**Product brief: hand-operated diamond scriber for wafers**

**Who and why**
- Research labs and small production rooms split wafers, glass and crystal by scoring and snapping.
- Freehand scribing gives crooked lines. A dicing saw is too dear and slow for a few pieces.

**What it must do**
- Accept SEMI M1 100 mm wafers (32.5 mm flat, 0.525 mm thick), and sheets up to 100 x 100 mm, 0.1 to 3 mm thick.
- Score right across in one hand stroke, straight within 0.1 mm and square to the flat within 0.3 mm over 100 mm.
- Show the width being cut off in millimetres, up to 90 mm on either side of the cut. Repeat a width without measuring again.
- Scoring force adjustable from 5 to 45 N, independently of sheet thickness.
- Raise the diamond at least 0.5 mm for the return, keeping both settings.
- Pull by hand under 20 N.
- User replaces the worn diamond with one small tool, without dismantling the frame.

**Limits**
- Bench space 250 mm wide and 300 mm deep, handle included. Height under 160 mm.
- Mass under 2 kg; it is carried between benches.
- Survives, with the base held, 100 N down on the middle of the handle or 50 N sideways.

**Environment**
- Dry room, 15 to 30 °C, glass and silicon dust, wiped with isopropanol.
- No electricity, air or vacuum.

**Business**
- 200 a year.
- Works cost under €600. Tooling under €1,500 in total.

The designer's answer:

**What the sheet and the hand ask for**

The sheet pushes up on the diamond with up to 45 N; I design for 50 N. The hand can push down with 100 N or sideways with 50 N, high above the table. The line must stay straight under the first load, and nothing may bend for good under the second.

A fixed diamond point drags and wears in one spot. A trade scribing wheel, 4 mm across and 0.65 mm thick, rolls and spreads the wear round its rim, so I take the wheel. A dead weight for the force would be 4.6 kg, more than twice the whole mass allowed, so the force comes from a spring.

**Keeping the line straight while the head can still tip**

The wheel sits in a steel holder that slips over a 7 mm long spigot on the shaft above. To change it, the holder must drop 7 mm. The wheel never stands more than about 6 mm over the table, so the head has to tip up.

Two parallel shafts with a bushing on each would be stiffer, but they need a second bushing and careful alignment, and the head could not tip. I use one 8 mm ground shaft, 16.5 mm left of the cut, with one bought 45 mm ball bushing. The head can turn about it, and two plain rods low down stop it from doing so. The holder's flats run between them. With the right-hand rod snapped out of its nylon seats, and the slide at the front where its notch clears the upright, the head tips 90 degrees. One 2 mm key frees the holder. Each holder is 26 mm long with its wheel, so a new one comes back to the same height.

The uprights stand 178 mm apart. Less the bushing and two 0.5 mm bumpers, that gives a 132 mm stroke. A 100 mm sheet leaves 13 mm behind it, where the wheel is lowered, and 19 mm in front.

At 50 N the sheet tries to roll the head: 50 x 16.5 / 42.5 = 19 N on the right-hand rod. Taken as a simple beam, a 5.5 mm steel rod would sag 0.13 mm more at mid-span than at the ends of the cut. The wheel is 63 mm below the shaft and the rod 42.5 mm, so the line would bow about 0.2 mm. The right-hand rod is therefore 8 mm thick between its seats, which cuts the bow to 0.2 x (5.5/8)^4 = 0.04 mm. The left-hand rod bears none of this load and is 5.5 mm.

A 50 N sideways push on the handle, 69.5 mm above the shaft, puts 82 N on a lower rod. On the thinner, left-hand one, 82 x 178 / 4 over a section modulus of 16.3 mm³ is 223 MPa, or about 240 MPa with the handle raised to the top of its travel. C45 steel, which yields at about 340 MPa, stands that. Should the collars clamp the rod's 4 mm ends, these would see up to 4 x 88 x 178 / 27 / 6.2 = 374 MPa. How far the collars' play eases that must be worked out before release, or the ends made thicker.

PTFE sleeves, heat-shrunk on both rods, run dry above the wafer. Their thickness scatters, so the left rod sits in eccentric collars, 0.3 mm off centre, which set the holder's play to 0.03 mm. Over the holder's 13 mm width that lets the holder turn by only 0.13 degrees.

**Two settings that leave each other alone**

If the spring pushed against the slide, 1 mm of height would change a 10 N/mm spring's force by 10 N. So the whole cutter stack hangs on a brass quill, and the height dial moves the quill. The dial is a thimble on an M12 x 0.5 thread, 0.5 mm a turn. The quill slides without turning in a 19 mm bore, and a light spring takes out the thread's backlash. The wheel can be set from 0.5 mm under the table's surface to 5 mm above it.

The force dial is a sleeve nut on the quill's M8 x 0.5 thread. Each turn squeezes the main spring 0.5 mm, or 5 N. The spring is 16.2 mm long when free and 16 mm at zero, so it starts at 2 N and reaches 52 N after ten turns. A sheet may lift the shaft another 1.5 mm, down to a 9.5 mm spring. Solid length is 7.4 coils x 1.2 = 8.9 mm, so the ends must be ground.

**Lifting the wheel without touching either dial**

Holding the wheel up by hand against 45 N all the way back is no answer. A quarter turn of the grip carries three 3.5 mm balls up ramps in a hardened cam plate and raises the shaft 1 mm into a detent. Balls of 3 mm would sit only half deep in their pockets. The ramps rise 0.85 mm over 20 mm, shallow enough to hold by friction.

The handle turns on the quill, so the hand doesn't press on the shaft directly. With 100 N at 40 mm, the quill's journal sees 4000 / 31.4 = 127 MPa, well under the yield of free-cutting brass, about 300 MPa. A sideways push still reaches the rods through quill and shaft. At the top of the travel it puts 88 x 48 / 15.9 = 266 MPa on the quill's 5.9 mm waist, and 88 x 31.5 / 6.2 = 447 MPa on the shaft, whose hardened steel yields above 1000 MPa.

**A table that magnets hold to**

The pull drags the sheet forward, so the stop for its edge lies in front: two rules with a 6.5 mm gap for the holder. They are marked from 4 to 100 mm each way, which sets the plate at 210 mm. For repeated widths I want stops that go anywhere, so they are magnetic and the table must be steel. A solid 4 mm steel plate would bring the tool to just over 2 kg. A 4 mm aluminium plate with a 0.5 mm magnetic stainless facing keeps it at about 1.37 kg.

The rules seat in slots in the facing. The upright screws pass through 4.2 mm holes in it, so their play can skew the rules by 0.2 mm in 193, about 0.1 mm over 100.

**Making 200 a year**

Plate, uprights and slide are milled aluminium, anodised, with the rod seats reamed. Dials, quill, barrel and shaft are turned; shaft, post and cam plate are hardened. Flat pieces are laser cut. A mould for the grip would eat the tooling money, so it is printed in nylon powder, with its socket milled. Bushing, wheel, axle, balls, clips, magnets, screws and bench clamps are bought.

Assembly starts with facing and rules on the plate. The head is built on the slide: bushing, barrel, quill, dials, cam plate, handle cone, then the shaft from below with its clip, the grip and the cutter. Slide, 8 mm shaft and left rod go between the uprights, and these are screwed to the plate from below. The underlay follows. Then the right rod snaps in, the collars are set and locked, and the magnetic stops are added.

**Check against the brief**

- Sheet sizes and full-width score: met, with 16 mm free under the lower rods and 5 mm of wheel height.
- Straight within 0.1 mm: to be tested. At 45 N a 5.5 mm right rod would bow the line about 0.17 mm; the 8 mm one bows it 0.17 x (5.5/8)^4 = 0.04 mm. The shaft, which the same load bends the other way, adds 0.01 mm. The wheel has 0.03 mm of play in the holder's 0.68 mm slit, where a 0.7 mm slit would give it 0.05 mm. That makes 0.08 mm; the load takes up the holder's play. At 7 N the bow is only 0.01 mm, but holder and wheel can shift sideways by up to 0.07 mm in all, which again makes 0.08 mm. So narrow a margin is the price of a head that tips. Nor do these sums count how crooked the right rod and its sleeve are, which the wheel copies 63 / 42.5 = 1.5 times. Only 0.02 / 1.5 = 0.013 mm is left for that, so the rod must be ground and the sleeve gauged to it, or the wheel's play cut.
- Square within 0.3 mm: to be tested; screw play accounts for 0.1 mm.
- Width scale: met, to 100 mm, though nothing under 4 mm can be read. On a round wafer the rules alone read the end of the flat, 33.75 mm short of the widest point. The stops' shoes are therefore 50 mm long: they reach that point, 47.3 mm behind the flat, where 35 mm would fall short, and their edge shows the width at the rules. The right-hand stop comes no nearer the cut than 5.5 mm, where its knob meets the thick rod; the left-hand one takes narrower strips. The repeat stops stand wholly on the steel up to a width of 79 mm and overhang its edge beyond that. Their steel edge starts 0.2 mm above the table, so thinner sheets slip 0.3 mm under it. Their hold is to be tested.
- Force: the spring gives 2 to 52 N. Friction at the wheel is to be tested. The frame gives way by an estimated 0.2 to 0.3 mm at 50 N, so thick glass needs the wheel set some 0.3 to 0.4 mm deep.
- Lift: met, 1 mm from the set height. With the wheel set 0.4 mm deep, that leaves 1 - 0.4 = 0.6 mm over the sheet, where a lift of 0.7 mm would leave only 0.3 mm. The 0.1 mm to spare is there because the depth is an estimate. The last 0.35 mm down is a sudden drop, so the wheel must be lowered on the scrap behind the sheet, never on the sheet itself.
- Pull: met with a scrap behind the sheet, missed without. Rod and axle friction come to about 4 N at full force, and climbing the sheet's edge would add an estimated 13 to 20 N for a moment, up to 24 N in all. The instructions therefore have a scrap of the same sheet laid against the rear edge, so that the wheel starts level and needn't climb, which leaves the 4 N. Whether a scrap may be asked for at every cut is a question for the buyer, still open. Above about 9 N at the handle the light tool would tip, so two 50 mm screw clamps, of at most 0.25 kg each, come in the box and hold the plate's front corners to the bench's edge; they aren't in the model yet. Set 15 mm in from the plate's front, they must hold 24 x 140 / 15 = 224 N between them if someone forgets the scrap, which is little for such clamps.
- Diamond change: met, one key.
- Bench space: met, 210 mm wide and about 237 mm deep with the handle fully forward. Height: met, 144 mm with everything raised. Mass: met, about 1.37 kg, and under 1.9 kg with the clamps.
- Hand loads: the stresses above pass, save at the left rod's ends, which are open; a proof load on the whole head is to be tested.
- Environment: nothing needs electricity, air or vacuum. Temperature is met: 10 degrees bow the steel-faced plate by about 0.04 mm under a sheet, or 0.4 N at the wheel. Isopropanol suits the metals and plastics, but the rules' printed white and the rubber parts are to be tested with it; wear from glass dust is to be tested. The greased shaft lies beside the cut and needs wiping, and the collars need resetting as the sleeves wear.
- Cost: not costed; works cost and tooling both need quotes before release, against €600 and €1,500. The single bushing, stock rods and printed grip serve it.

design.py (build123d, millimetres) builds the pieces and their assembly, and ends with product, the parts list, where each made piece names the folder of its shop programs. Its other words: bodies: what moves as one, the first standing still; joins: how the copies of a body hold; joints: a tree, each at 0 in the pose drawn; after: joints that move first; holds_by: the pair that keeps a setting, or hand, or load; stops: copies that meet at the end of a range; followers: pushed along until they touch; springs: their two ends; order: each copy with the way it comes from, and how far; show: about six seconds of the product at work; comes_out: pulls right out; yearly: how many are made in a year; spec: the ratings, loads, sizes and flows of such a product; turn: leaves its place by turning. Part 1 of 2:

FILE: design.py
"""Manual diamond wafer scriber, 210 mm size. The cut line is x = 0; the slide is pulled toward -y."""
from math import cos, degrees, radians, sin, sqrt, tan

from build123d import *


# Table
PLATE, PLATE_T, PLATE_R, PLATE_CHAMFER = 210, 4, 1.5, 0.5
UNDERLAY_T = 1
FACING, FACING_T = PLATE - 2 * PLATE_CHAMFER, 0.5  # magnetic stainless, which the guides cling to
FACING_HOLE = 4.2  # the upright screws locate the facing while it is bonded
TABLE_Z = UNDERLAY_T + PLATE_T + FACING_T
RULE_Y, RULE_W, RULE_T = -44.5, 15, 2  # the rear edge takes the 32.5 mm flat of a SEMI M1 100 mm wafer
RULE_SLOT = 15.3  # each rule is let into the facing, against its slot's rear edge and inner end
RULE_GAP = 6.5  # the holder passes between the rules
TICK_W, TICK_DEPTH = 0.25, 0.3
RULE_TICKS = [(mm, 7 if mm % 10 == 0 else 6 if mm % 5 == 0 else 4.5) for mm in range(4, 101)]

# Uprights; heights from the table
SPAN, UPRIGHT_T, UPRIGHT_H, FOOT_H = 178, 15, 71, 23.5
BACK_X, CROWN_X, TOE_X, SLOPE = -26.5, -8, 15, 10
CROWN_R, ROOT_R, UPRIGHT_CHAMFER = 7, 6, 2.5
BOLT_XS, BOLT_L, BOLT_THREAD, BOLT_DRILL = (-19, 7), 12, 9, 12  # M4
BOLTS = [(x, side * (SPAN + UPRIGHT_T) / 2) for side in (-1, 1) for x in BOLT_XS]
M4, M4_PITCH, M4_CORE, M4_CLEAR, M4_SINK, BUTTON_H = 4, 0.7, 3.3, 4.5, 9.2, 2.2  # for ISO 10642 and ISO 7380 heads

# Slide rod
ROD_D, ROD_X, ROD_H = 8, -16.5, 63
ROD_SEAT, ROD_THREAD, ROD_DRILL = 5, 9, 12
ROD_L = SPAN + 2 * ROD_SEAT
CAP_D, CAP_T, KEY_MAGNET_D = 14.2, 3, 14  # the rear cap is a ferrite disc that keeps the key
CAP_BORE = CAP_T + BUTTON_H  # the magnet lies on the screw's head, and its rim is bonded with silicone
PRY_D, PRY_Y = 2.5, 3.8  # a pin through the upright's back levers cap or magnet out
BARBS, BARB_LAND, BARB_DEPTH = 3, 0.3, 0.25  # round the front cap
BUMPER_D, BUMPER_BORE, BUMPER_T = 15, 7.7, 0.5
KEY_AF, KEY_LONG, KEY_SHORT, KEY_BEND = 2, 49, 15, 3  # DIN 911, on its centre line

# Cutter
CUTTER_L, HOLDER_W, HOLDER_T, NOSE_TAPER = 26, 13, 5, 4.5
WHEEL_D, WHEEL_T, WHEEL_EDGE, WHEEL_OUT, AXLE_D = 4, 0.65, 130, 0.7, 0.8  # trade scribing wheel
SLIT_W, SLIT_DEPTH = 0.68, 3.8
AXLE_L, LIP_D, LIP_T, PUNCH_RING = 4, 0.6, 0.4, (1.6, 1.2, 0.1)  # a ring punch closes both mouths over the dry axle
SPIGOT_D, SPIGOT_L, SOCKET_L, FLAT_W, FLAT_Y = 3, 7, 9, 3, 1
LOCK_D, LOCK_PITCH, LOCK_L, LOCK_DROP = 2.5, 0.45, 6, 3  # the cutter screw's tip sits in the shaft's flat
HOLDER_L, AXLE_DROP = CUTTER_L - WHEEL_OUT, CUTTER_L - WHEEL_D / 2

# Lower rods
BAR_D, BAR_H, SLEEVE_D = 5.5, 20.5, 6
SLEEVE_BORE = 5.4  # heat-shrink tube, 0.25 thick on its rod, drawn and cut at its fitted outside size
GUIDE_D, GUIDE_SLEEVE_D, GUIDE_SLEEVE_BORE = 8, 8.5, 7.9  # the sheet rolls the head against the guide rod, which is thicker to keep the line straight
HOLDER_PLAY = 0.03  # set at each end by turning the support rod's eccentric collar
BAR_X = (HOLDER_T + HOLDER_PLAY + SLEEVE_D) / 2
GUIDE_BAR_X = (HOLDER_T + HOLDER_PLAY + GUIDE_SLEEVE_D) / 2
SUPPORT_L, SUPPORT_SLEEVE_L, SUPPORT_END_D, SUPPORT_END_L = 190, 170, 4, 8.1
GUIDE_L, GUIDE_SLEEVE_L, GUIDE_END_D, GUIDE_END_L = 197.5, 168, 5, 10.5
COLLAR_D, COLLAR_T = 7.5, 2
COLLAR_SEAT_D, COLLAR_SEAT_L, COLLAR_HOLE, COLLAR_BORE_L, ECCENTRIC = 6.5, 8, 9, 9, 0.3
COLLAR_SCREW_Y, COLLAR_SCREW_L, COLLAR_SCREW_SUNK = 4.5, 8, 8  # an M4 set screw from the upright's back locks it
SEAT_W, SEAT_L, SEAT_END = 7.5, 11, 1
SEAT_MOUTH, SEAT_FLARE, SEAT_RELIEF = 4.8, 5.6, 0.4  # lips with a lead-in click over the guide rod
PEG_D, PEG_L, PEG_DROP = 4, 2.5, 1  # a peg in the slot's end holds the seat down
SEAT_TOP, SEAT_LIP = FOOT_H - BAR_H, sqrt(GUIDE_END_D**2 - SEAT_MOUTH**2) / 2

# Slide; origin on the cutter's axis, in the top face
HEAD_Y, SLIDE_Z, SLIDE_T = 12, 80, 6
SLIDE_RIGHT, SLIDE_REAR, SLIDE_FRONT = 6.5, 20, -45
BLOCK_W, BLOCK_H = 20, 21
BUSHING_D, BUSHING_L, BUSHING_GROOVE_D, BUSHING_GROOVE_W, BUSHING_GROOVES = 15, 45, 14.3, 1.1, 35  # LM8LUU, length and grooves
FINGER_X, FINGER_W, NOTCH_X = -22.5, 3.5, -12.5
CROWN_GAP, SWING_R = 0.5, 11.7  # room to pass over the upright and to tip round it
BLOCK_FRONT, BORE_Z = SLIDE_REAR - BUSHING_L, TABLE_Z + ROD_H - SLIDE_Z
NOTCH_L, TIP_TURN = BLOCK_FRONT - SLIDE_FRONT - FINGER_W, 90
LUG_X, LUG_Y, LUG_L = ROD_X + UPRIGHT_H - ROD_H, BLOCK_FRONT - NOTCH_L / 2, 4.5  # stops the tipped slide on the upright's top
MARK_DEPTH = 0.25

# Height: the dial is a thimble on a barrel, and sets a quill that slides in the barrel's bore
PITCH, DIAL_TRAVEL = 0.5, 5
HEIGHT_SET = FORCE_SET = PITCH  # both dials stand at one turn
UNDER_ZERO = PITCH  # a spare turn, so that zero can be set with the wheel on the table
DIAL_D, DIAL_H, DIAL_MARK, HUB_D, HUB_H = 19, 11, 3, 14, 5
ROOF_T, DIAL_THREAD_L = 1.5, 11
BARREL_THREAD, BARREL_THREAD_L, BARREL_SEAT_D, BARREL_NOSE_D, BARREL_H = 12, 9, 10, 9.4, 13  # ISO fine M12 x 0.5
QUILL_D, QUILL_BORE_L, FLANGE_D, FLANGE_T = 8, 45, 11, 1
DRIVE_D, DRIVE_AF, DRIVE_L, DRIVE_R = 9, 7.2, 3.5, 1.75  # two flats key the quill to the cam plate
QUILL_SPRING_D, QUILL_SPRING_WIRE, QUILL_SPRING_COILS, QUILL_SPRING_FREE = 11, 0.7, 2.5, 15  # 4 to 9 N lift the head's backlash out
POST_D, POST_HOLE, POST_L, POST_R, RING_W, RING_DEPTH = 5.9, 6, 30, 13, 0.4, 0.15
POST_RINGS = [-(DIAL_H + HUB_H + UNDER_ZERO + mm) for mm in range(DIAL_TRAVEL + 1)]
POST_CLIP, POST_STOP = (4, 9, 0.7), POST_RINGS[-1] - SLIDE_T  # DIN 6799 (groove, outside, thickness); it ends the height's travel

# Force
FORCE_D, FORCE_L = 10, 17.5
FORCE_THREAD, FORCE_FLOOR, PILOT_D, PILOT_L = 8, 1.5, 7, 1.2  # ISO fine M8 x 0.5; at zero the floor meets the quill's pilot
STOP_D, STOP_PITCH, STOP_L, STOP_H, WAIST_D, WAIST_L = 2, 0.4, 2, 15.5, 5.9, 8.5  # at 50 N a set screw meets the end of the quill's waist
POINTER_D, POINTER_T, POINTER_CHAMFER, SPACER_D, SPACER_T = 12, 1.5, 0.7, 8, 1.2
SPRING_D, SPRING_L = 8.5, 15.5
SPRING_WIRE, SPRING_COILS, SPRING_FREE = 1.2, 5.4, 16.2
SPRING_PILOT_D, POINTER_PILOT_L, SPACER_PILOT_L = 5.9, 1, 3

# Handle: it turns on the quill, so that the hand's load goes past the shaft
HANDLE_D, CAM_T, CAM_GAP = 33, 4, 0.2
CONE_H, CONE_TOP_D, CONE_RISE = 7.8, 26, 4
JOURNAL_D, JOURNAL_L, JOURNAL_BORE_L = 7, 13, 14
LIFT, LIFT_TURN = 1, 90
BALL_D, BALL_R, BALL_ANGLES, BALL_POCKET = 3.5, 13, (-65, 45, 155), 3.47  # spaced to clear the stop slot
NOTCH, DETENT, CREST = 0.35, 0.2, 0.1  # a ball sinks so far at the ramp's foot and at its top, which lies CREST under the face
TRACK_D = 4  # wider than the ball, which so runs on the floor and leaves its notch at 37 degrees
TRACK_DEPTH = CREST + DETENT + LIFT
POCKET_DEPTH = BALL_D - TRACK_DEPTH - CAM_GAP
PIN_D, PIN_L, SLOT_W, SLOT_DEPTH = 4, 6.6, 4.4, 2.8  # the post's tip stops the handle
SHAFT_D, SHAFT_SLIP, SHAFT_CLEAR, SHAFT_TOP = 4, 4.1, 4.3, 1.9
TAIL_D, TAIL_CLEAR, STEP_D, STEP_L, FLOAT = 3, 3.3, 3.8, 1, 1.5  # the shaft floats until its step meets the end of the quill's bore
SHAFT_CLIP, CLIP_PLAY = (2.3, 6, 0.6), 0.05  # DIN 6799
TENON_W, TENON_L, TENON_H, TENON_Y = 9, 16, 9, -2  # keys the grip to the cone
WELL_D, WELL_DEPTH = 7, 13  # in the grip, with room for the shaft to ride up
M3, M3_PITCH, M3_CORE, M3_CLEAR = 3, 0.5, 2.5, 3.2
GRIP_SCREW, GRIP_SCREW_BORE = (-6, -6.5, 4.5), 6  # its head bears here, on the grip's left
GRIP_ROWS = [  # (y, z) at the throat, (y, z) at the back, width, corner radius
    ((-12.5, 0), (11, 0), 14.5, 6.5),
    ((-13, 4), (9.5, 6), 14.5, 6.5),
    ((-14.5, 9), (5.5, 14), 14, 5.5),
    ((-18, 15), (-3.5, 23), 14, 4.5),
    ((-26, 20.5), (-20, 28), 14, 3.5),
    ((-42, 22), (-41, 29), 14, 3),
    ((-56, 20.5), (-56.5, 28.5), 14, 3),
    ((-66, 17.5), (-67, 27.5), 14, 3),
]

# Force scale; origin on the shaft's shoulder
SCALE_W, SCALE_H, SCALE_T, SCALE_TURN = 10, 22, 0.8, 45
SCALE_OFFSET, SCALE_EDGE = 6.5, 2
SCALE_EYE, SCALE_TAB = 7, 7  # its foot lies round the shaft, between spacer and holder
SCALE_TICKS = [SCALE_T + SPACER_T + SPRING_L + FORCE_SET + POINTER_T - mm for mm in range(DIAL_TRAVEL + 1)]  # 10 N apart, read at the washer's top edge
SCALE_TICK_L = 4

# Magnetic guides
GUIDE_XS, SHOE_W, SHOE_L, SHOE_T = (47, -62.5), 25, 50, 0.8  # long enough for a wafer's widest point, 47.3 behind its flat
PAD_T, PAD_INSET = 0.2, 0.3  # thinner than a 0.28 wafer, which so meets the steel edge
YOKE_W, YOKE_L, YOKE_H, YOKE_T, YOKE_BEND = 12.5, 30, 5, 1, 0.5
BLOCK_MAGNET = (10, 10, 4)
KNOB_D, KNOB_H, KNOB_CHAMFER, NECK_D, NECK_H = 15, 13.5, 1.2, 10, 3
KNOB_RING_D, KNOB_RING_W, KNOB_RING_DEPTH = 7.5, 1, 0.5
FLUTES, FLUTE_D, FLUTE_DEPTH, KNURL_W, KNURL_ROOT = 20, 2, 0.2, 0.5, 14.4  # flutes and rings for the diamond knurl
FLUTE_R = (KNOB_D + FLUTE_D) / 2 - FLUTE_DEPTH
KNURL_RINGS = [(KNOB_H + NECK_H) / 2 + 1.4 * k for k in range(-2, 3)]
KNOB_THREAD, KNOB_DRILL = 10.2, 11.4

RUN, BOND, PRESS, SOFT_PRESS = 0.04, 0.03, 0.012, 0.1  # on a diameter: play to run and for retaining compound, interference
GUIDED, CLOSE, SLIP, SPACER_PRESS = 0.01, 0.02, 0.2, 0.02  # the same for g6 in H7, for small running fits, for loose ones, and for the spacer's seat
EDGE = 0.3

# Places in the product
INNER, OUTER, YOKE_Y = SPAN / 2, SPAN / 2 + UPRIGHT_T, RULE_Y + YOKE_L / 2
ROD_Z, BAR_Z = TABLE_Z + ROD_H, TABLE_Z + BAR_H
HOLDER_Z = TABLE_Z + HEIGHT_SET + CUTTER_L
SPRING_Z = HOLDER_Z + SCALE_T + SPACER_T
POINTER_Z = SPRING_Z + SPRING_L
FORCE_Z = POINTER_Z + POINTER_T
QUILL_Z = FORCE_Z + FORCE_FLOOR + FORCE_SET
DIAL_Z = SLIDE_Z + UNDER_ZERO + HEIGHT_SET
CAM_Z = DIAL_Z + HUB_H + DIAL_H
QUILL_SPRING_Z, FLANGE_Z = SLIDE_Z + BARREL_THREAD_L, CAM_Z - ROOF_T - FLANGE_T
CONE_Z = CAM_Z + CAM_T + CAM_GAP
GRIP_Z = CONE_Z + CONE_H
SHAFT_L, SHAFT_STEP, SHAFT_SEAT_L = GRIP_Z + TENON_H - HOLDER_Z, QUILL_Z + QUILL_BORE_L - FLOAT - HOLDER_Z, SPRING_Z + SPACER_PILOT_L - HOLDER_Z
QUILL_L, QUILL_FLANGE, QUILL_DRIVE = CONE_Z + JOURNAL_L - QUILL_Z, FLANGE_Z - QUILL_Z, CAM_Z + DRIVE_L - QUILL_Z
QUILL_WAIST = STOP_H - STOP_D / 2 - FORCE_FLOOR - DIAL_TRAVEL
YOKE_Z = TABLE_Z + PAD_T + SHOE_T + YOKE_H

UP, DOWN = (Align.CENTER, Align.CENTER, Align.MIN), (Align.CENTER, Align.CENTER, Align.MAX)


def polar(r, angle):
    return r * cos(radians(angle)), r * sin(radians(angle))


def turned(*profile):
    """A round piece from its half section, (radius, z)."""
    with BuildPart() as piece:
        with BuildSketch(Plane.XZ):
            Polygon(*profile, align=None)
        revolve(axis=Axis.Z)
    return piece.part


def ring(outside, bore, length):
    with BuildPart() as piece:
        Cylinder(outside / 2, length, align=UP)
        Hole(bore / 2)
    return piece.part


def pin(d, length, edge=EDGE):
    with BuildPart() as piece:
        Cylinder(d / 2, length, align=UP)
        chamfer(piece.edges().filter_by(GeomType.CIRCLE), edge)
    return piece.part


def clip_groove(size, top):
    """The groove of an E-clip that bears on its upper flank."""
    root, outside, thickness = size
    return Pos(0, 0, top - thickness - CLIP_PLAY) * ring(outside, root, thickness + CLIP_PLAY)


def zero_line(x, z, length):
    """An upright V line on a face that looks along +x."""
    with BuildPart() as line:
        with BuildSketch(Plane.XY.offset(z)):
            with Locations((x, 0)):
                RegularPolygon(MARK_DEPTH, 4)
        extrude(amount=length)
    return line.part


def make_underlay():
    with BuildPart() as underlay:
        with BuildSketch():
            RectangleRounded(PLATE, PLATE, PLATE_R)
            with Locations(*BOLTS):  # a key reaches the upright screws
                Circle(M4_SINK / 2, mode=Mode.SUBTRACT)
        extrude(amount=UNDERLAY_T)
    return underlay.part


def make_base_plate():
    with BuildPart() as plate:
        with BuildSketch():
            RectangleRounded(PLATE, PLATE, PLATE_R)
        extrude(amount=PLATE_T)
        chamfer(plate.edges().group_by(Axis.Z)[-1], PLATE_CHAMFER)
        with Locations(*[Plane((x, y, 0), z_dir=(0, 0, -1)) for x, y in BOLTS]):
            CounterSinkHole(M4_CLEAR / 2, M4_SINK / 2, counter_sink_angle=90)
    return plate.part


def make_facing():
    with BuildPart() as facing:
        with BuildSketch():
            RectangleRounded(FACING, FACING, PLATE_R)
            with Locations(*BOLTS):
                Circle(FACING_HOLE / 2, mode=Mode.SUBTRACT)
            with Locations(*[(side * (FACING + RULE_GAP) / 2, RULE_Y - RULE_SLOT / 2) for side in (-1, 1)]):
                Rectangle(FACING, RULE_SLOT, mode=Mode.SUBTRACT)
        extrude(amount=FACING_T)
    return facing.part


def rule(side):
    with BuildPart() as strip:
        with Locations((side * (FACING + RULE_GAP) / 4, -RULE_W / 2)):
            Box((FACING - RULE_GAP) / 2, RULE_W, RULE_T, align=UP)
        with BuildSketch(Plane.XY.offset(RULE_T)):
            for mm, length in RULE_TICKS:
                with Locations((side * mm, -length / 2)):
                    Rectangle(TICK_W, length)
        extrude(amount=-TICK_DEPTH, mode=Mode.SUBTRACT)
    return strip.part


def make_left_rule():
    return rule(-1)


def make_right_rule():
    return rule(1)


def upright_outline():
    root_x = CROWN_X + (UPRIGHT_H - FOOT_H) * tan(radians(SLOPE))
    toe, root, crown, back = (TOE_X, FOOT_H), (root_x, FOOT_H), (CROWN_X, UPRIGHT_H), (BACK_X, UPRIGHT_H)
    with BuildSketch() as outline:
        Polygon((BACK_X, 0), (TOE_X, 0), toe, root, crown, back, align=None)
        for corner, radius in ((root, ROOT_R), (crown, CROWN_R)):
            fillet(outline.vertices().sort_by_distance(corner)[0], radius)
        for corner in (toe, back):
            chamfer(outline.vertices().sort_by_distance(corner)[0], UPRIGHT_CHAMFER)
    return outline.sketch


def seat_slot():
    with BuildSketch() as slot:
        with Locations((GUIDE_BAR_X, BAR_H + SEAT_W / 2)):
            SlotCenterToCenter(SEAT_W, SEAT_W, rotation=90)
    return slot.sketch


def upright(side):
    """The inner face is y = 0; side is -1 at the front and 1 at the rear."""
    outline, slot, outward = upright_outline(), seat_slot(), (0, side, 0)
    with BuildPart() as post:
        with BuildSketch(Plane.XZ):
            add(outline)
        extrude(amount=UPRIGHT_T, dir=outward)
        with BuildSketch(Plane.XZ):
            add(slot)
        extrude(amount=SEAT_L, dir=outward, mode=Mode.SUBTRACT)
        with Locations(Plane((GUIDE_BAR_X, 0, BAR_H - PEG_DROP), z_dir=outward)):
            Hole(PEG_D / 2, SEAT_L + PEG_L)
        with Locations(Plane((ROD_X, 0, ROD_H), z_dir=outward)):
            Hole(ROD_D / 2, ROD_SEAT)
        with Locations(Plane((-BAR_X, 0, BAR_H - ECCENTRIC), z_dir=outward)):
            Hole(COLLAR_SEAT_D / 2, COLLAR_HOLE)
        with Locations(Plane((BACK_X, side * COLLAR_SCREW_Y, BAR_H - ECCENTRIC), z_dir=(-1, 0, 0))):
            CounterBoreHole(M4 / 2, M4_CLEAR / 2, COLLAR_SCREW_SUNK, -BAR_X - BACK_X)
        with Locations(Plane((BACK_X, side * (UPRIGHT_T - PRY_Y), ROD_H), z_dir=(-1, 0, 0))):
            Hole(PRY_D / 2, ROD_X - BACK_X)
        with Locations(Plane((ROD_X, side * UPRIGHT_T, ROD_H), z_dir=outward)):
            CounterBoreHole(M4_CLEAR / 2, CAP_D / 2, CAP_BORE)
        with Locations(*[(x, side * UPRIGHT_T / 2) for x in BOLT_XS]):
            Hole(M4 / 2, BOLT_THREAD)
            Hole(M4_CORE / 2, BOLT_DRILL)
    return post.part


def make_front_upright():
    return upright(-1)


def make_rear_upright():
    return upright(1)


def make_slide_rod():
    with BuildPart() as rod:
        add(pin(ROD_D, ROD_L))
        with Locations((0, 0, 0), (0, 0, ROD_L)):
            Hole(M4 / 2, ROD_THREAD)
            Hole(M4_CORE / 2, ROD_DRILL)
    return rod.part


def barbs():
    """The cap's rim as (radius, z), from its outer face inward."""
    crest, pitch = (CAP_D + SOFT_PRESS) / 2, CAP_T / BARBS
    return [(r, k * pitch + z) for k in range(BARBS) for r, z in ((crest, 0), (crest, BARB_LAND), (crest - BARB_DEPTH, pitch))]


def make_cap():
    return turned((0, 0), *barbs(), (0, CAP_T))


def make_bumper():
    return ring(BUMPER_D, BUMPER_BORE, BUMPER_T)


def lower_rod(d, length, end_d, end_l):
    with BuildPart() as rod:
        add(pin(end_d, length))
        with Locations((0, 0, length / 2)):
            Cylinder(d / 2, length - 2 * end_l)
    return rod.part


def make_support_rod():
    return lower_rod(BAR_D, SUPPORT_L, SUPPORT_END_D - CLOSE, SUPPORT_END_L)


def make_guide_rod():
    return lower_rod(GUIDE_D, GUIDE_L, GUIDE_END_D, GUIDE_END_L)


def make_support_sleeve():
    return ring(SLEEVE_D, SLEEVE_BORE, SUPPORT_SLEEVE_L)


def make_guide_sleeve():
    return ring(GUIDE_SLEEVE_D, GUIDE_SLEEVE_BORE, GUIDE_SLEEVE_L)


def make_collar():
    """An eccentric bush; z = 0 is the upright's face."""
    with BuildPart() as collar:
        Cylinder((COLLAR_SEAT_D - RUN) / 2, COLLAR_SEAT_L, align=UP)
        chamfer(collar.edges().sort_by(Axis.Z)[-1], EDGE)
        Cylinder(COLLAR_D / 2, COLLAR_T, align=DOWN)
        with Locations((0, ECCENTRIC)):
            Hole(SUPPORT_END_D / 2, COLLAR_BORE_L - COLLAR_T)
    return collar.part


def seat_outline():
    """Round below, where it is bonded; its flat sides stand clear of the slot, so that the lips can give."""
    with BuildSketch() as outline:
        Circle(SEAT_W / 2)
        Rectangle(SEAT_W, SEAT_W, align=(Align.CENTER, Align.MIN))
        with Locations((0, SEAT_TOP)):
            Rectangle(SEAT_W - 2 * SEAT_RELIEF, SEAT_W, align=(Align.CENTER, Align.MAX), mode=Mode.INTERSECT)
    return outline.sketch


def make_rod_seat():
    outline = seat_outline()
    with BuildPart() as seat:
        extrude(outline, SEAT_L)
        with BuildSketch():
            Circle(GUIDE_END_D / 2)
            Polygon((-SEAT_MOUTH / 2, SEAT_LIP), (SEAT_MOUTH / 2, SEAT_LIP), (SEAT_FLARE / 2, SEAT_TOP), (-SEAT_FLARE / 2, SEAT_TOP), align=None)
        extrude(amount=SEAT_L - SEAT_END, mode=Mode.SUBTRACT)
        with Locations((0, -PEG_DROP, SEAT_L)):
            Cylinder((PEG_D - RUN) / 2, PEG_L - SLIP, align=UP)
    return seat.part


def crown_relief():
    """The upright's head with its gap, in the slide's x and z."""
    return Pos(0, TABLE_Z - SLIDE_Z) * offset(upright_outline(), CROWN_GAP)


def swing_room():
    """The notch in which the slide tips round the front upright, less the lug."""
    with BuildPart() as room:
        with BuildSketch(Plane.XZ.offset(-BLOCK_FRONT)):
            with Locations((ROD_X, BORE_Z)):
                Circle(SWING_R)
            with Locations((NOTCH_X, 0)):
                Rectangle(BLOCK_W, BLOCK_H, align=Align.MAX)
        extrude(amount=NOTCH_L)
        with Locations((LUG_X, LUG_Y)):
            Box(BLOCK_W, LUG_L, BLOCK_H, align=(Align.MIN, Align.CENTER, Align.MAX), mode=Mode.SUBTRACT)
    return room.part


def make_slide():
    relief, corner = crown_relief(), (Align.MIN, Align.MAX, Align.MAX)
    with BuildPart() as slide:
        with Locations((BACK_X, SLIDE_REAR)):
            Box(SLIDE_RIGHT - BACK_X, SLIDE_REAR - SLIDE_FRONT, SLIDE_T, align=corner)
            Box(BLOCK_W, BUSHING_L, BLOCK_H, align=corner)
        with BuildSketch(Plane.XZ.offset(-BLOCK_FRONT)):  # the tongue passes over the front upright
            add(relief)
            with Locations((FINGER_X, 0)):
                Rectangle(BLOCK_W, BLOCK_H, align=Align.MAX)
        extrude(amount=BLOCK_FRONT - SLIDE_FRONT, mode=Mode.SUBTRACT)
        add(swing_room(), mode=Mode.SUBTRACT)
        with Locations(Plane((ROD_X, SLIDE_REAR, BORE_Z), z_dir=(0, 1, 0))):
            Hole(BUSHING_D / 2)
        Hole(BARREL_SEAT_D / 2)
        with Locations((0, -POST_R)):
            Hole(POST_HOLE / 2)
        add(zero_line(SLIDE_RIGHT, -SLIDE_T, SLIDE_T), mode=Mode.SUBTRACT)
    return slide.part


def make_barrel():
    """z = 0 is the shoulder on the slide's top."""
    with BuildPart() as barrel:
        add(pin(BARREL_THREAD, BARREL_THREAD_L))
        Cylinder((BARREL_SEAT_D - BOND) / 2, SLIDE_T, align=DOWN)
        Cylinder(BARREL_NOSE_D / 2, BARREL_H, align=UP)
        Hole(QUILL_D / 2)
    return barrel.part


def quill_head():
    """The quill from its flange up: the drive for the cam plate, and the handle's journal."""
    flange, journal = QUILL_FLANGE + FLANGE_T, (JOURNAL_D - RUN) / 2
    return [(FLANGE_D / 2, flange), (DRIVE_D / 2, flange), (DRIVE_D / 2, QUILL_DRIVE), (journal, QUILL_DRIVE), (journal, QUILL_L - EDGE), (journal - EDGE, QUILL_L)]


def make_quill():
    """From below: pilot, force thread, waist, guide and head."""
    pilot, guide = PILOT_D / 2, (QUILL_D - GUIDED) / 2
    with BuildPart() as quill:
        add(turned((0, 0), (pilot, 0), (pilot, PILOT_L), (guide, PILOT_L + PITCH), (guide, QUILL_FLANGE), (FLANGE_D / 2, QUILL_FLANGE), *quill_head(), (0, QUILL_L)))
        with Locations((0, 0, QUILL_WAIST)):
            add(ring(FLANGE_D, WAIST_D, WAIST_L), mode=Mode.SUBTRACT)
        with Locations(*[(side * (DRIVE_AF + DRIVE_D) / 2, 0, QUILL_DRIVE) for side in (-1, 1)]):
            Box(DRIVE_D, DRIVE_D, CAM_T, align=DOWN, mode=Mode.SUBTRACT)
        Hole(SHAFT_D / 2, QUILL_BORE_L)
        Hole(TAIL_CLEAR / 2)
    return quill.part


def make_quill_spring():
    return ring(QUILL_SPRING_D, QUILL_SPRING_D - 2 * QUILL_SPRING_WIRE, FLANGE_Z - QUILL_SPRING_Z)


def make_height_dial():
    """A knurled thimble; its roof lies between the quill's flange and the cam plate."""
    with BuildPart() as dial:
        with Locations((0, 0, HUB_H)):
            add(pin(DIAL_D, DIAL_H))
        Cylinder(HUB_D / 2, HUB_H, align=UP)
        Hole(BARREL_THREAD / 2, DIAL_THREAD_L)
        Hole((BARREL_THREAD - PITCH) / 2, HUB_H + DIAL_H - ROOF_T)
        Hole((DRIVE_D + SLIP) / 2)
        add(zero_line(HUB_D / 2, 0, DIAL_MARK), mode=Mode.SUBTRACT)
    return dial.part


def make_force_dial():
    with BuildPart() as dial:
        add(pin(FORCE_D, FORCE_L))
        with Locations((0, 0, FORCE_L)):
            CounterBoreHole(SHAFT_CLEAR / 2, (FORCE_THREAD - PITCH) / 2, FORCE_L - FORCE_FLOOR)
            Hole(FORCE_THREAD / 2, FORCE_L - FORCE_FLOOR - 2 * PITCH)
        with Locations(Plane((0, FORCE_D / 2, STOP_H), z_dir=(0, 1, 0))):
            Hole(STOP_D / 2, FORCE_D / 2)
        add(zero_line(FORCE_D / 2, 0, FORCE_L), mode=Mode.SUBTRACT)
    return dial.part


def spring_seat(d, thickness, pilot, bore):
    with BuildPart() as seat:
        Cylinder(d / 2, thickness, align=DOWN)
        Cylinder(SPRING_PILOT_D / 2, pilot, align=UP)
        Hole(bore / 2)
    return seat.part


def make_pointer_washer():
    """Bevelled on the spring's side, which leaves a thin edge to read."""
    with BuildPart() as washer:
        add(spring_seat(POINTER_D, POINTER_T, POINTER_PILOT_L, SHAFT_SLIP))
        chamfer(washer.edges().filter_by(GeomType.CIRCLE).group_by(SortBy.RADIUS)[-1].sort_by(Axis.Z)[-1], POINTER_CHAMFER)
    return washer.part


def make_spacer():
    """Pressed on the shaft, it keeps the spring in the head when the cutter is off."""
    with BuildPart() as spacer:
        add(spring_seat(SPACER_D, SPACER_T, SPACER_PILOT_L, SHAFT_D))
        chamfer(spacer.faces().sort_by(Axis.Z)[0].outer_wire().edges(), EDGE)
    return spacer.part


def make_spring():
    return ring(SPRING_D, SPRING_D - 2 * SPRING_WIRE, SPRING_L)


def make_height_scale():
    """A ringed post that keeps the cam plate from turning; it is read at the slide's top face."""
    with BuildPart() as post:
        with Locations((0, 0, -POST_L)):
            add(pin(POST_D, POST_L))
        Cylinder((PIN_D + PRESS) / 2, PIN_L, align=UP)
        chamfer(post.edges().sort_by(Axis.Z)[-1], EDGE)
        with Locations(*[(0, 0, z - RING_W / 2) for z in POST_RINGS]):
            add(ring(POST_HOLE, POST_D - 2 * RING_DEPTH, RING_W), mode=Mode.SUBTRACT)
        add(clip_groove(POST_CLIP, POST_STOP), mode=Mode.SUBTRACT)
    return post.part


def ball_track():
    """A ramp over the handle's whole turn, with a detent at each end; z = 0 is the cam plate's face."""
    r, rise = TRACK_D / 2, TRACK_DEPTH - NOTCH - CREST
    with BuildPart() as track:
        with BuildLine():
            ramp = Helix(rise * 360 / LIFT_TURN, rise, BALL_R, (0, 0, r - CREST - rise))
        with BuildSketch(Plane(ramp @ 0, x_dir=(0, 0, 1), z_dir=(0, 1, 0))):
            Circle(r)
        sweep(is_frenet=True)
        with Locations((BALL_R, 0, r - TRACK_DEPTH), (*polar(BALL_R, LIFT_TURN), r - TRACK_DEPTH + LIFT)):
            Sphere(r)
    return track.part


def drive_hole():
    return RectangleRounded(DRIVE_AF + SLIP, DRIVE_D + SLIP, DRIVE_R)


def make_cam_plate():
    track, hole = ball_track(), drive_hole()
    with BuildPart() as cam:
        add(pin(HANDLE_D, CAM_T))
        extrude(hole, CAM_T, mode=Mode.SUBTRACT)
        with Locations((0, -POST_R)):
            Hole(PIN_D / 2)
        with Locations(*[Location((0, 0, CAM_T), angle) for angle in BALL_ANGLES]):
            add(track, mode=Mode.SUBTRACT)
    return cam.part


def stop_slot():
    slack = degrees((SLOT_W - PIN_D - PRESS - RUN) / 2 / POST_R)
    with BuildSketch() as slot:
        with BuildLine(mode=Mode.PRIVATE):
            arc = CenterArc((0, 0), POST_R, 270 - LIFT_TURN + slack, LIFT_TURN - 2 * slack)
        SlotArc(arc, SLOT_W)
    return slot.sketch


def tenon(play=0):
    return Pos(0, TENON_Y) * SlotOverall(TENON_L + play, TENON_W + play, rotation=90)


def make_handle_cone():
    slot, key, r = stop_slot(), tenon(), HANDLE_D / 2
    with BuildPart() as cone:
        add(turned((0, 0), (r - EDGE, 0), (r, EDGE), (r, CONE_H - CONE_RISE), (CONE_TOP_D / 2, CONE_H), (0, CONE_H)))
        extrude(key, CONE_H + TENON_H, dir=(0, 0, 1))
        Hole(JOURNAL_D / 2, JOURNAL_BORE_L)
        Hole(TAIL_CLEAR / 2)
        with Locations(*[polar(BALL_R, a) for a in BALL_ANGLES]):
            Hole(BALL_POCKET / 2, POCKET_DEPTH)
        with Locations(Plane(Vector(GRIP_SCREW) + (0, 0, CONE_H), z_dir=(-1, 0, 0))):
            Hole(M3 / 2)
        extrude(slot, SLOT_DEPTH, dir=(0, 0, 1), mode=Mode.SUBTRACT)
    return cone.part


def make_grip():
    socket = tenon(RUN)
    with BuildPart() as grip:
        for throat, back, width, radius in GRIP_ROWS:
            a, b = Vector(0, *throat), Vector(0, *back)
            with BuildSketch(Plane((a + b) / 2, x_dir=(1, 0, 0), z_dir=Vector(1, 0, 0).cross(b - a))):
                RectangleRounded(width, (b - a).length, radius)
        loft()
        fillet(grip.faces().sort_by(Axis.Y)[0].edges(), 2)
        extrude(socket, TENON_H + SLIP, dir=(0, 0, 1), mode=Mode.SUBTRACT)
        Hole(WELL_D / 2, WELL_DEPTH)
        with Locations(Plane(GRIP_SCREW, z_dir=(-1, 0, 0))):
            Hole(M3_CLEAR / 2, TENON_W)
            Cylinder(GRIP_SCREW_BORE / 2, TENON_W, align=UP, mode=Mode.SUBTRACT)
    return grip.part


def make_shaft():
    """z = 0 is the shoulder that sits on the cutter holder."""
    with BuildPart() as shaft:
        Cylinder(TAIL_D / 2, SHAFT_L + SHAFT_TOP, align=UP)
        Cylinder(STEP_D / 2, SHAFT_STEP, align=UP)
        Cylinder((SHAFT_D - CLOSE) / 2, SHAFT_STEP - STEP_L, align=UP)
        Cylinder((SHAFT_D + SPACER_PRESS) / 2, SHAFT_SEAT_L, align=UP)
        Cylinder((SPIGOT_D - RUN) / 2, SPIGOT_L, align=DOWN)
        chamfer(shaft.edges().sort_by(Axis.Z)[0], EDGE)
        add(clip_groove(SHAFT_CLIP, SHAFT_L + SHAFT_CLIP[2]), mode=Mode.SUBTRACT)
        with Locations((0, FLAT_Y + SPIGOT_D / 2, -LOCK_DROP)):
            Box(SPIGOT_D, SPIGOT_D, FLAT_W, mode=Mode.SUBTRACT)
    return shaft.part


def holder_outline():
    with BuildSketch() as outline:
        Rectangle(HOLDER_W, HOLDER_L, align=(Align.CENTER, Align.MAX))
        chamfer(outline.vertices().group_by(Axis.Y)[0], NOSE_TAPER)
    return outline.sketch


def holder_blank():
    outline = holder_outline()
    with BuildPart() as holder:
        extrude(Plane.YZ * outline, HOLDER_T / 2, both=True)
        with Locations((0, 0, -HOLDER_L)):
            Box(SLIT_W, HOLDER_W, SLIT_DEPTH, align=UP, mode=Mode.SUBTRACT)
        with Locations(Plane((0, 0, -AXLE_DROP), z_dir=(1, 0, 0))):
            Hole(AXLE_D / 2)
        Hole(SPIGOT_D / 2, SOCKET_L)
        with Locations(Plane((0, HOLDER_W / 2, -LOCK_DROP), z_dir=(0, 1, 0))):
            Hole(LOCK_D / 2, HOLDER_W / 2)
    return holder.part


def make_cutter_holder():
    """As staked over the axle."""
    blank = holder_blank()
    with BuildPart() as holder:
        add(blank)
        with Locations(*[Plane((side * HOLDER_T / 2, 0, -AXLE_DROP), z_dir=(-side, 0, 0)) for side in (-1, 1)]):
            add(ring(AXLE_D, LIP_D, LIP_T))
            add(ring(*PUNCH_RING), mode=Mode.SUBTRACT)
    return holder.part


def scale_foot():
    """From the eye to where the bend begins."""
    r, heel = SCALE_EYE / 2, SCALE_OFFSET - SCALE_T
    with BuildSketch() as foot:
        Circle(r)
        Polygon(polar(r, -30), (heel, SCALE_EDGE), (heel, SCALE_EDGE + SCALE_TAB), (r, SCALE_EDGE + SCALE_TAB), polar(r, 135), align=None)
        Circle(SHAFT_CLEAR / 2, mode=Mode.SUBTRACT)
    return foot.sketch


def make_force_scale():
    """A blade on a bent foot."""
    foot, bend = scale_foot(), 2 * SCALE_T
    with BuildPart() as blade:
        extrude(foot, SCALE_T)
        with BuildSketch(Plane.XZ.offset(-SCALE_EDGE)):
            with Locations((SCALE_OFFSET - SCALE_T, bend)):
                Circle(bend)
                Circle(SCALE_T, mode=Mode.SUBTRACT)
                Rectangle(bend, bend, align=(Align.MIN, Align.MAX), mode=Mode.INTERSECT)
            with Locations((SCALE_OFFSET, bend)):
                Rectangle(SCALE_T, SCALE_T, align=Align.MIN)
        extrude(amount=-SCALE_TAB)
        with Locations((SCALE_OFFSET, SCALE_EDGE, bend + SCALE_T)):
            Box(SCALE_T, SCALE_W, SCALE_H - bend - SCALE_T, align=Align.MIN)
        with Locations(*[(SCALE_OFFSET + SCALE_T, SCALE_EDGE + SCALE_TICK_L / 2, z) for z in SCALE_TICKS]):
            Box(2 * TICK_DEPTH, SCALE_TICK_L, TICK_W, mode=Mode.SUBTRACT)
    return blade.part


def shoe(thickness, inset=0):
    with BuildPart() as plate:
        with BuildSketch():
            RectangleRounded(SHOE_W - 2 * inset, SHOE_L - 2 * inset, 0.5)
        extrude(amount=thickness)
    return plate.part


def make_guide_pad():
    return shoe(PAD_T, PAD_INSET)


def make_guide_shoe():
    return shoe(SHOE_T)


def make_guide_yoke():
    """A steel channel over the magnets; z = 0 is its top."""
    with BuildPart() as yoke:
        with BuildSketch(Plane.XZ):
            with Locations((0, -YOKE_H)):
                RectangleRounded(YOKE_W, 2 * YOKE_H, YOKE_BEND + YOKE_T)
                RectangleRounded(YOKE_W - 2 * YOKE_T, 2 * (YOKE_H - YOKE_T), YOKE_BEND, mode=Mode.SUBTRACT)
        extrude(amount=YOKE_L / 2, both=True)
        split(bisect_by=Plane.XY.offset(-YOKE_H))
        Hole(M4_CLEAR / 2)
    return yoke.part


def make_guide_knob():
    with BuildPart() as knob:
        Cylinder(NECK_D / 2, NECK_H, align=UP)
        with Locations((0, 0, NECK_H)):
            add(pin(KNOB_D, KNOB_H - NECK_H, KNOB_CHAMFER))
        with PolarLocations(FLUTE_R, FLUTES):
            Hole(FLUTE_D / 2)
        with Locations(*[(0, 0, z - KNURL_W / 2) for z in KNURL_RINGS]):
            add(ring(KNOB_D + 1, KNURL_ROOT, KNURL_W), mode=Mode.SUBTRACT)
        Hole(M4 / 2, KNOB_THREAD)
        Hole(M4_CORE / 2, KNOB_DRILL)
        with Locations((0, 0, KNOB_H - KNOB_RING_DEPTH)):
            add(ring(KNOB_RING_D + KNOB_RING_W, KNOB_RING_D - KNOB_RING_W, KNOB_RING_DEPTH), mode=Mode.SUBTRACT)
    return knob.part


# Bought parts

def make_wheel():
    bore, r, half = AXLE_D / 2, WHEEL_D / 2, WHEEL_T / 2
    heel = r - half / tan(radians(WHEEL_EDGE / 2))
    return turned((bore, -half), (heel, -half), (r, 0), (heel, half), (bore, half))


def e_clip(root, outside, thickness):
    with BuildPart() as clip:
        add(ring(outside, root, thickness))
        Box(outside, 0.84 * root, thickness, align=(Align.MAX, Align.CENTER, Align.MIN), mode=Mode.SUBTRACT)
    return clip.part


def make_bushing():
    with BuildPart() as bushing:
        add(ring(BUSHING_D - BOND, ROD_D + GUIDED, BUSHING_L))  # the play of its seat and of the g6 rod is drawn on it
        with Locations(*[(0, 0, (BUSHING_L - BUSHING_GROOVE_W + s * (BUSHING_GROOVES - BUSHING_GROOVE_W)) / 2) for s in (-1, 1)]):
            add(ring(BUSHING_D, BUSHING_GROOVE_D, BUSHING_GROOVE_W), mode=Mode.SUBTRACT)
    return bushing.part


def make_block_magnet():
    with BuildPart() as magnet:
        Box(*BLOCK_MAGNET, align=DOWN)
        fillet(magnet.edges(), EDGE)
    return magnet.part


def make_hex_key():
    with BuildPart() as key:
        with BuildLine(Plane.XZ):
            FilletPolyline((0, -KEY_LONG), (0, 0), (KEY_SHORT, 0), radius=KEY_BEND)
        with BuildSketch(Plane.XY.offset(-KEY_LONG)):
            RegularPolygon(KEY_AF / 2, 6, major_radius=False)
        sweep()
    return key.part


def screw(d, length, head_d, head_h, socket, head):
    with BuildPart() as bolt:
        if head == "countersunk":
            Cone(d / 2, head_d / 2, head_h, align=DOWN)
        else:
            Cylinder(head_d / 2, head_h, align=UP)
            fillet(bolt.edges().sort_by(Axis.Z)[-1], head_h * (0.85 if head == "button" else 0.1))
        Cylinder(d / 2, length, align=DOWN)
        with BuildSketch(bolt.faces().sort_by(Axis.Z)[-1]):
            RegularPolygon(socket / 2, 6, major_radius=False)
        extrude(amount=-0.6 * head_h, mode=Mode.SUBTRACT)
    return bolt.part


def set_screw(d, length, socket):
    with BuildPart() as bolt:
        Cylinder(d / 2, length, align=DOWN)
        chamfer(bolt.edges().sort_by(Axis.Z)[0], 0.12 * d)
        with BuildSketch():
            RegularPolygon(socket / 2, 6, major_radius=False)
        extrude(amount=-0.4 * length, mode=Mode.SUBTRACT)
    return bolt.part


def on_axis(z, y=0, x=0):
    return Pos(x, HEAD_Y + y, z)


def along_y(x, y, z, side=1):
    """Lays a piece's z along side * y."""
    return Pos(x, y, z) * Rot(-90 * side, 0, 0)


def in_foot(x, z, side):
    """Lays a piece's z into an upright from its inner face, with its y up."""
    return Plane((x, side * INNER, z), x_dir=(-side, 0, 0), z_dir=(0, side, 0)).location

if __name__ == "__main__":
    ends, flip, from_left = (-1, 1), Rot(180, 0, 0), Rot(0, -90, 0)
    base_screw, button_screw = screw(M4, BOLT_L, 8.96, 2.48, 2.5, "countersunk"), screw(M4, 12, 7.6, BUTTON_H, 2.5, "button")
    knob_screw, bumper, seat, ball = screw(M4, 10, 7.6, BUTTON_H, 2.5, "button"), make_bumper(), make_rod_seat(), Sphere(BALL_D / 2)
    pad, guide_shoe, yoke, knob, magnet = make_guide_pad(), make_guide_shoe(), make_guide_yoke(), make_guide_knob(), make_block_magnet()
    assembly = Compound(children=[
        Pos(0, 0, UNDERLAY_T) * make_base_plate(),  # Base plate-1
        Pos(0, 0, 0) * make_underlay(),  # Underlay-1
        Pos(0, 0, TABLE_Z - FACING_T) * make_facing(),  # Facing-1
        Pos(0, RULE_Y, TABLE_Z - FACING_T) * make_left_rule(),  # Left rule-1
        Pos(0, RULE_Y, TABLE_Z - FACING_T) * make_right_rule(),  # Right rule-1
        Pos(0, -INNER, TABLE_Z) * make_front_upright(),  # Front upright-1
        Pos(0, INNER, TABLE_Z) * make_rear_upright(),  # Rear upright-1
        *[Pos(x, y, UNDERLAY_T) * flip * base_screw for x, y in BOLTS],  # Upright screw
        along_y(ROD_X, -ROD_L / 2, ROD_Z) * make_slide_rod(),  # Slide rod-1
        *[along_y(ROD_X, s * (OUTER - CAP_BORE), ROD_Z, s) * button_screw for s in ends],  # Rod screw
        along_y(ROD_X, -OUTER, ROD_Z) * make_cap(),  # Cap-1
        *[along_y(ROD_X, s * INNER, ROD_Z, -s) * bumper for s in ends],  # Bumper
        along_y(ROD_X, OUTER - CAP_T, ROD_Z) * pin(KEY_MAGNET_D, CAP_T),  # Key magnet-1
        Pos(ROD_X - KEY_BEND, OUTER + KEY_AF / 2, ROD_Z) * make_hex_key(),  # Hex key-1
        along_y(-BAR_X, -SUPPORT_L / 2, BAR_Z) * make_support_rod(),  # Support rod-1
        along_y(-BAR_X, -SUPPORT_SLEEVE_L / 2, BAR_Z) * make_support_sleeve(),  # Support sleeve-1
        *[in_foot(-BAR_X, BAR_Z - ECCENTRIC, s) * make_collar() for s in ends],  # Collar
        *[Pos(-BAR_X - (COLLAR_SEAT_D - RUN) / 2 - COLLAR_SCREW_L, s * (INNER + COLLAR_SCREW_Y), BAR_Z - ECCENTRIC) * from_left * set_screw(M4, COLLAR_SCREW_L, KEY_AF) for s in ends],  # Collar screw
        along_y(GUIDE_BAR_X, -GUIDE_L / 2, BAR_Z) * make_guide_rod(),  # Guide rod-1
        along_y(GUIDE_BAR_X, -GUIDE_SLEEVE_L / 2, BAR_Z) * make_guide_sleeve(),  # Guide sleeve-1
        *[in_foot(GUIDE_BAR_X, BAR_Z, s) * seat for s in ends],  # Rod seat
        on_axis(SLIDE_Z) * make_slide(),  # Slide-1
        along_y(ROD_X, HEAD_Y + BLOCK_FRONT, ROD_Z) * make_bushing(),  # Linear bushing-1
        on_axis(SLIDE_Z) * make_barrel(),  # Barrel-1
        on_axis(QUILL_SPRING_Z) * make_quill_spring(),  # Quill spring-1
        on_axis(QUILL_Z) * make_quill(),  # Quill-1
        on_axis(DIAL_Z) * make_height_dial(),  # Height dial-1
        on_axis(FORCE_Z) * make_force_dial(),  # Force dial-1
        along_y(0, HEAD_Y + (WAIST_D + SLIP) / 2 + STOP_L, FORCE_Z + STOP_H) * set_screw(STOP_D, STOP_L, 0.9),  # Stop screw-1
        on_axis(POINTER_Z) * flip * make_pointer_washer(),  # Pointer washer-1
        on_axis(SPRING_Z) * make_spring(),  # Spring-1
        on_axis(SPRING_Z) * make_spacer(),  # Spacer-1
        on_axis(CAM_Z) * make_cam_plate(),  # Cam plate-1
        on_axis(CAM_Z, -POST_R) * make_height_scale(),  # Height scale-1
        on_axis(CAM_Z + POST_STOP - POST_CLIP[2], -POST_R) * e_clip(*POST_CLIP),  # Post clip-1
        *[on_axis(CONE_Z + POCKET_DEPTH - BALL_D / 2) * Pos(*polar(BALL_R, a)) * ball for a in BALL_ANGLES],  # Ball
        on_axis(CONE_Z) * make_handle_cone(),  # Handle cone-1
        on_axis(GRIP_Z) * make_grip(),  # Grip-1
        on_axis(GRIP_Z) * Pos(GRIP_SCREW) * from_left * screw(M3, 8, 5.7, 1.65, KEY_AF, "button"),  # Grip screw-1
        on_axis(HOLDER_Z) * make_shaft(),  # Shaft-1
        on_axis(HOLDER_Z + SHAFT_L) * e_clip(*SHAFT_CLIP),  # Shaft clip-1
        on_axis(HOLDER_Z) * make_cutter_holder(),  # Cutter holder-1
        along_y(0, HEAD_Y + FLAT_Y + LOCK_L, HOLDER_Z - LOCK_DROP) * screw(LOCK_D, LOCK_L, 4.5, 2.5, KEY_AF, "cap"),  # Cutter screw-1
        on_axis(HOLDER_Z - AXLE_DROP) * Rot(0, 90, 0) * make_wheel(),  # Scribing wheel-1
        on_axis(HOLDER_Z - AXLE_DROP, x=-AXLE_L / 2) * Rot(0, 90, 0) * pin(AXLE_D - CLOSE, AXLE_L, 0.05),  # Axle-1
        on_axis(HOLDER_Z) * Rot(0, 0, SCALE_TURN) * make_force_scale(),  # Force scale-1
        *[Pos(x, RULE_Y + SHOE_L / 2, TABLE_Z) * pad for x in GUIDE_XS],  # Guide pad
        *[Pos(x, RULE_Y + SHOE_L / 2, TABLE_Z + PAD_T) * guide_shoe for x in GUIDE_XS],  # Guide shoe
        *[Pos(x, YOKE_Y, YOKE_Z) * yoke for x in GUIDE_XS],  # Guide yoke
        *[Pos(x, YOKE_Y + s * (YOKE_L - BLOCK_MAGNET[1]) / 2, YOKE_Z - YOKE_T) * magnet for x in GUIDE_XS for s in ends],  # Guide magnet
        *[Pos(x, YOKE_Y, YOKE_Z) * knob for x in GUIDE_XS],  # Guide knob
        *[Pos(x, YOKE_Y, YOKE_Z - YOKE_T) * flip * knob_screw for x in GUIDE_XS],  # Knob screw
    ])


def thread(male, d, z0, z1):
    return {"threads": [{"male": male, "d": d, "pitch": PITCH, "from": [0, 0, z0], "to": [0, 0, z1]}]}


def put(way, travel, *copies):
    return {"put": list(copies), "from": way, "travel": travel}


def group(name, first, *steps):
    return {"group": name, "steps": [{"put": [first]}, *steps]}


ABOVE, BELOW, FRONT, REAR, RIGHT, LEFT = [0, 0, 1], [0, 0, -1], [0, -1, 0], [0, 1, 0], [1, 0, 0], [-1, 0, 0]
ALUMINIUM, ACETAL = ("aluminium 6061-T6", "anodised aluminium"), ("acetal (POM)", "black plastic")
STAINLESS, HARD_STAINLESS = ("stainless steel 303", "stainless steel"), ("stainless steel 420", "stainless steel")
BLACK_STEEL, RUBBER = ("steel C45", "blackened steel"), ("rubber NBR", "black rubber")
WHITE_SHEET = ("aluminium 5052-H32", "white anodised aluminium")  # the anodising is clear, and the white is printed on it
MADE = {
    "Base plate": ALUMINIUM, "Underlay": RUBBER, "Facing": ("stainless steel 430", "stainless steel"),
    "Left rule": WHITE_SHEET, "Right rule": WHITE_SHEET,
    "Front upright": ALUMINIUM, "Rear upright": ALUMINIUM, "Slide rod": ("hardened shaft steel", "steel"),
    "Cap": ACETAL, "Bumper": ("rubber PU", "#d8d8d4 plastic"), "Collar": BLACK_STEEL, "Rod seat": ("PA6 cast", "black plastic"),
    "Support rod": BLACK_STEEL, "Support sleeve": ("PTFE", "black plastic"),
    "Guide rod": BLACK_STEEL, "Guide sleeve": ("PTFE", "black plastic"),
    "Slide": ALUMINIUM, "Height dial": ("brass C360", "nickel"), "Force dial": STAINLESS, "Height scale": HARD_STAINLESS,
    "Pointer washer": ACETAL, "Spring": ("spring steel", "yellow paint"), "Spacer": STAINLESS,
    "Cam plate": HARD_STAINLESS, "Handle cone": STAINLESS, "Grip": ("PA12", "black plastic"),
    "Shaft": HARD_STAINLESS, "Cutter holder": BLACK_STEEL, "Force scale": ("brass C260", "brass"),
    "Guide pad": RUBBER, "Guide shoe": ("stainless steel 304", "stainless steel"),
    "Guide yoke": ("steel DC01", "nickel"), "Guide knob": ACETAL,
    "Barrel": STAINLESS, "Quill": ("brass C360", "brass"), "Quill spring": ("spring steel", "blackened steel"),
}
EXTRA = {
    "Barrel": thread(True, BARREL_THREAD, 0, BARREL_THREAD_L),
    "Height dial": thread(False, BARREL_THREAD, 0, DIAL_THREAD_L),
    "Quill": thread(True, FORCE_THREAD, PILOT_L, QUILL_WAIST),
    "Force dial": thread(False, FORCE_THREAD, FORCE_L, FORCE_FLOOR + 2 * PITCH),
    "Cutter holder": {"set": True},
    "Rod seat": {"flexible": True},  # only its two lips give
}
STROKE = [BUMPER_T - INNER - HEAD_Y - BLOCK_FRONT, INNER - BUMPER_T - HEAD_Y - SLIDE_REAR]
PULL_WAY, PULL_OUT = [sin(radians(15)), 0, cos(radians(15))], 103  # the guide rod clicks straight up, then leaves to the right of the head
TURNS = 360 * DIAL_TRAVEL / PITCH
RISE = [-HEIGHT_SET - UNDER_ZERO, DIAL_TRAVEL - HEIGHT_SET]
HAND = [0, HEAD_Y - 40, GRIP_Z + 29]  # the middle of the grip's arm

product = {
    "name": "Manual diamond wafer scriber",
    "yearly": 200,
    "pieces": {
        **{name: {"folder": name.lower().replace(" ", "_"), "material": material, "finish": finish, **EXTRA.get(name, {})}
           for name, (material, finish) in MADE.items()},
        "Upright screw": {"bought": "ISO10642 M4x12"},  # upright, rod, collar, stop and grip screws go in with medium thread locker
        "Rod screw": {"bought": "ISO7380 M4x12"},
        "Knob screw": {"bought": "ISO7380 M4x10"},
        "Grip screw": {"bought": "ISO7380 M3x8"},
        "Cutter screw": {"bought": "ISO4762 M2.5x6", "finish": "stainless steel"},
        "Collar screw": {"bought": "ISO4026 M4x8"},
        "Stop screw": {"bought": "ISO4026 M2x2", "finish": "stainless steel"},
        "Shaft clip": {"bought": "DIN6799 2.3"},
        "Post clip": {"bought": "DIN6799 4", "finish": "stainless steel"},
        "Ball": {"bought": "BALL 3.5"},
        "Key magnet": {"bought": "ferrite disc magnet 14 x 3", "material": "ferrite magnet", "finish": "black paint", "grams": 2.3},
        "Guide magnet": {"bought": "NdFeB block magnet 10 x 10 x 4", "material": "magnet NdFeB", "finish": "nickel", "grams": 3},
        "Linear bushing": {"bought": "linear ball bushing LM8LUU 8 x 15 x 45, sealed", "material": "bearing steel 100Cr6", "finish": "blackened steel", "grams": 31},
        "Scribing wheel": {"bought": "PCD diamond scribing wheel 4 x 0.65, bore 0.8, edge 130 deg", "material": "tungsten carbide", "finish": "blackened steel", "grams": 0.03},
        "Axle": {"bought": "ground carbide wheel pin 0.78 x 4", "material": "tungsten carbide", "finish": "steel", "grams": 0.028},
        "Hex key": {"bought": "hex key DIN 911, 2 mm", "material": "alloy steel 42CrMo4", "finish": "blackened steel", "grams": 1.7},
    },
    "bodies": {
        "frame": ["Base plate-1"],  # with the guides and the key, which a hand shifts or lifts off their magnets' hold
        "guide rod": ["Guide rod-1", "Guide sleeve-1"],
        "slide": ["Slide-1", "Linear bushing-1", "Barrel-1", "Quill spring-1"],
        "quill": ["Quill-1"],
        "height dial": ["Height dial-1"],
        "force dial": ["Force dial-1", "Stop screw-1", "Pointer washer-1"],  # the washer travels with the dial but need not turn with it
        "cam plate": ["Cam plate-1", "Height scale-1", "Post clip-1"],
        "cutter": ["Shaft-1", "Shaft clip-1", "Cutter holder-1", "Cutter screw-1", "Axle-1", "Spacer-1", "Spring-1", "Force scale-1"],
        "handle": ["Handle cone-1", "Grip-1", "Grip screw-1", "Ball-1", "Ball-2", "Ball-3"],
        "wheel": ["Scribing wheel-1"],
    },
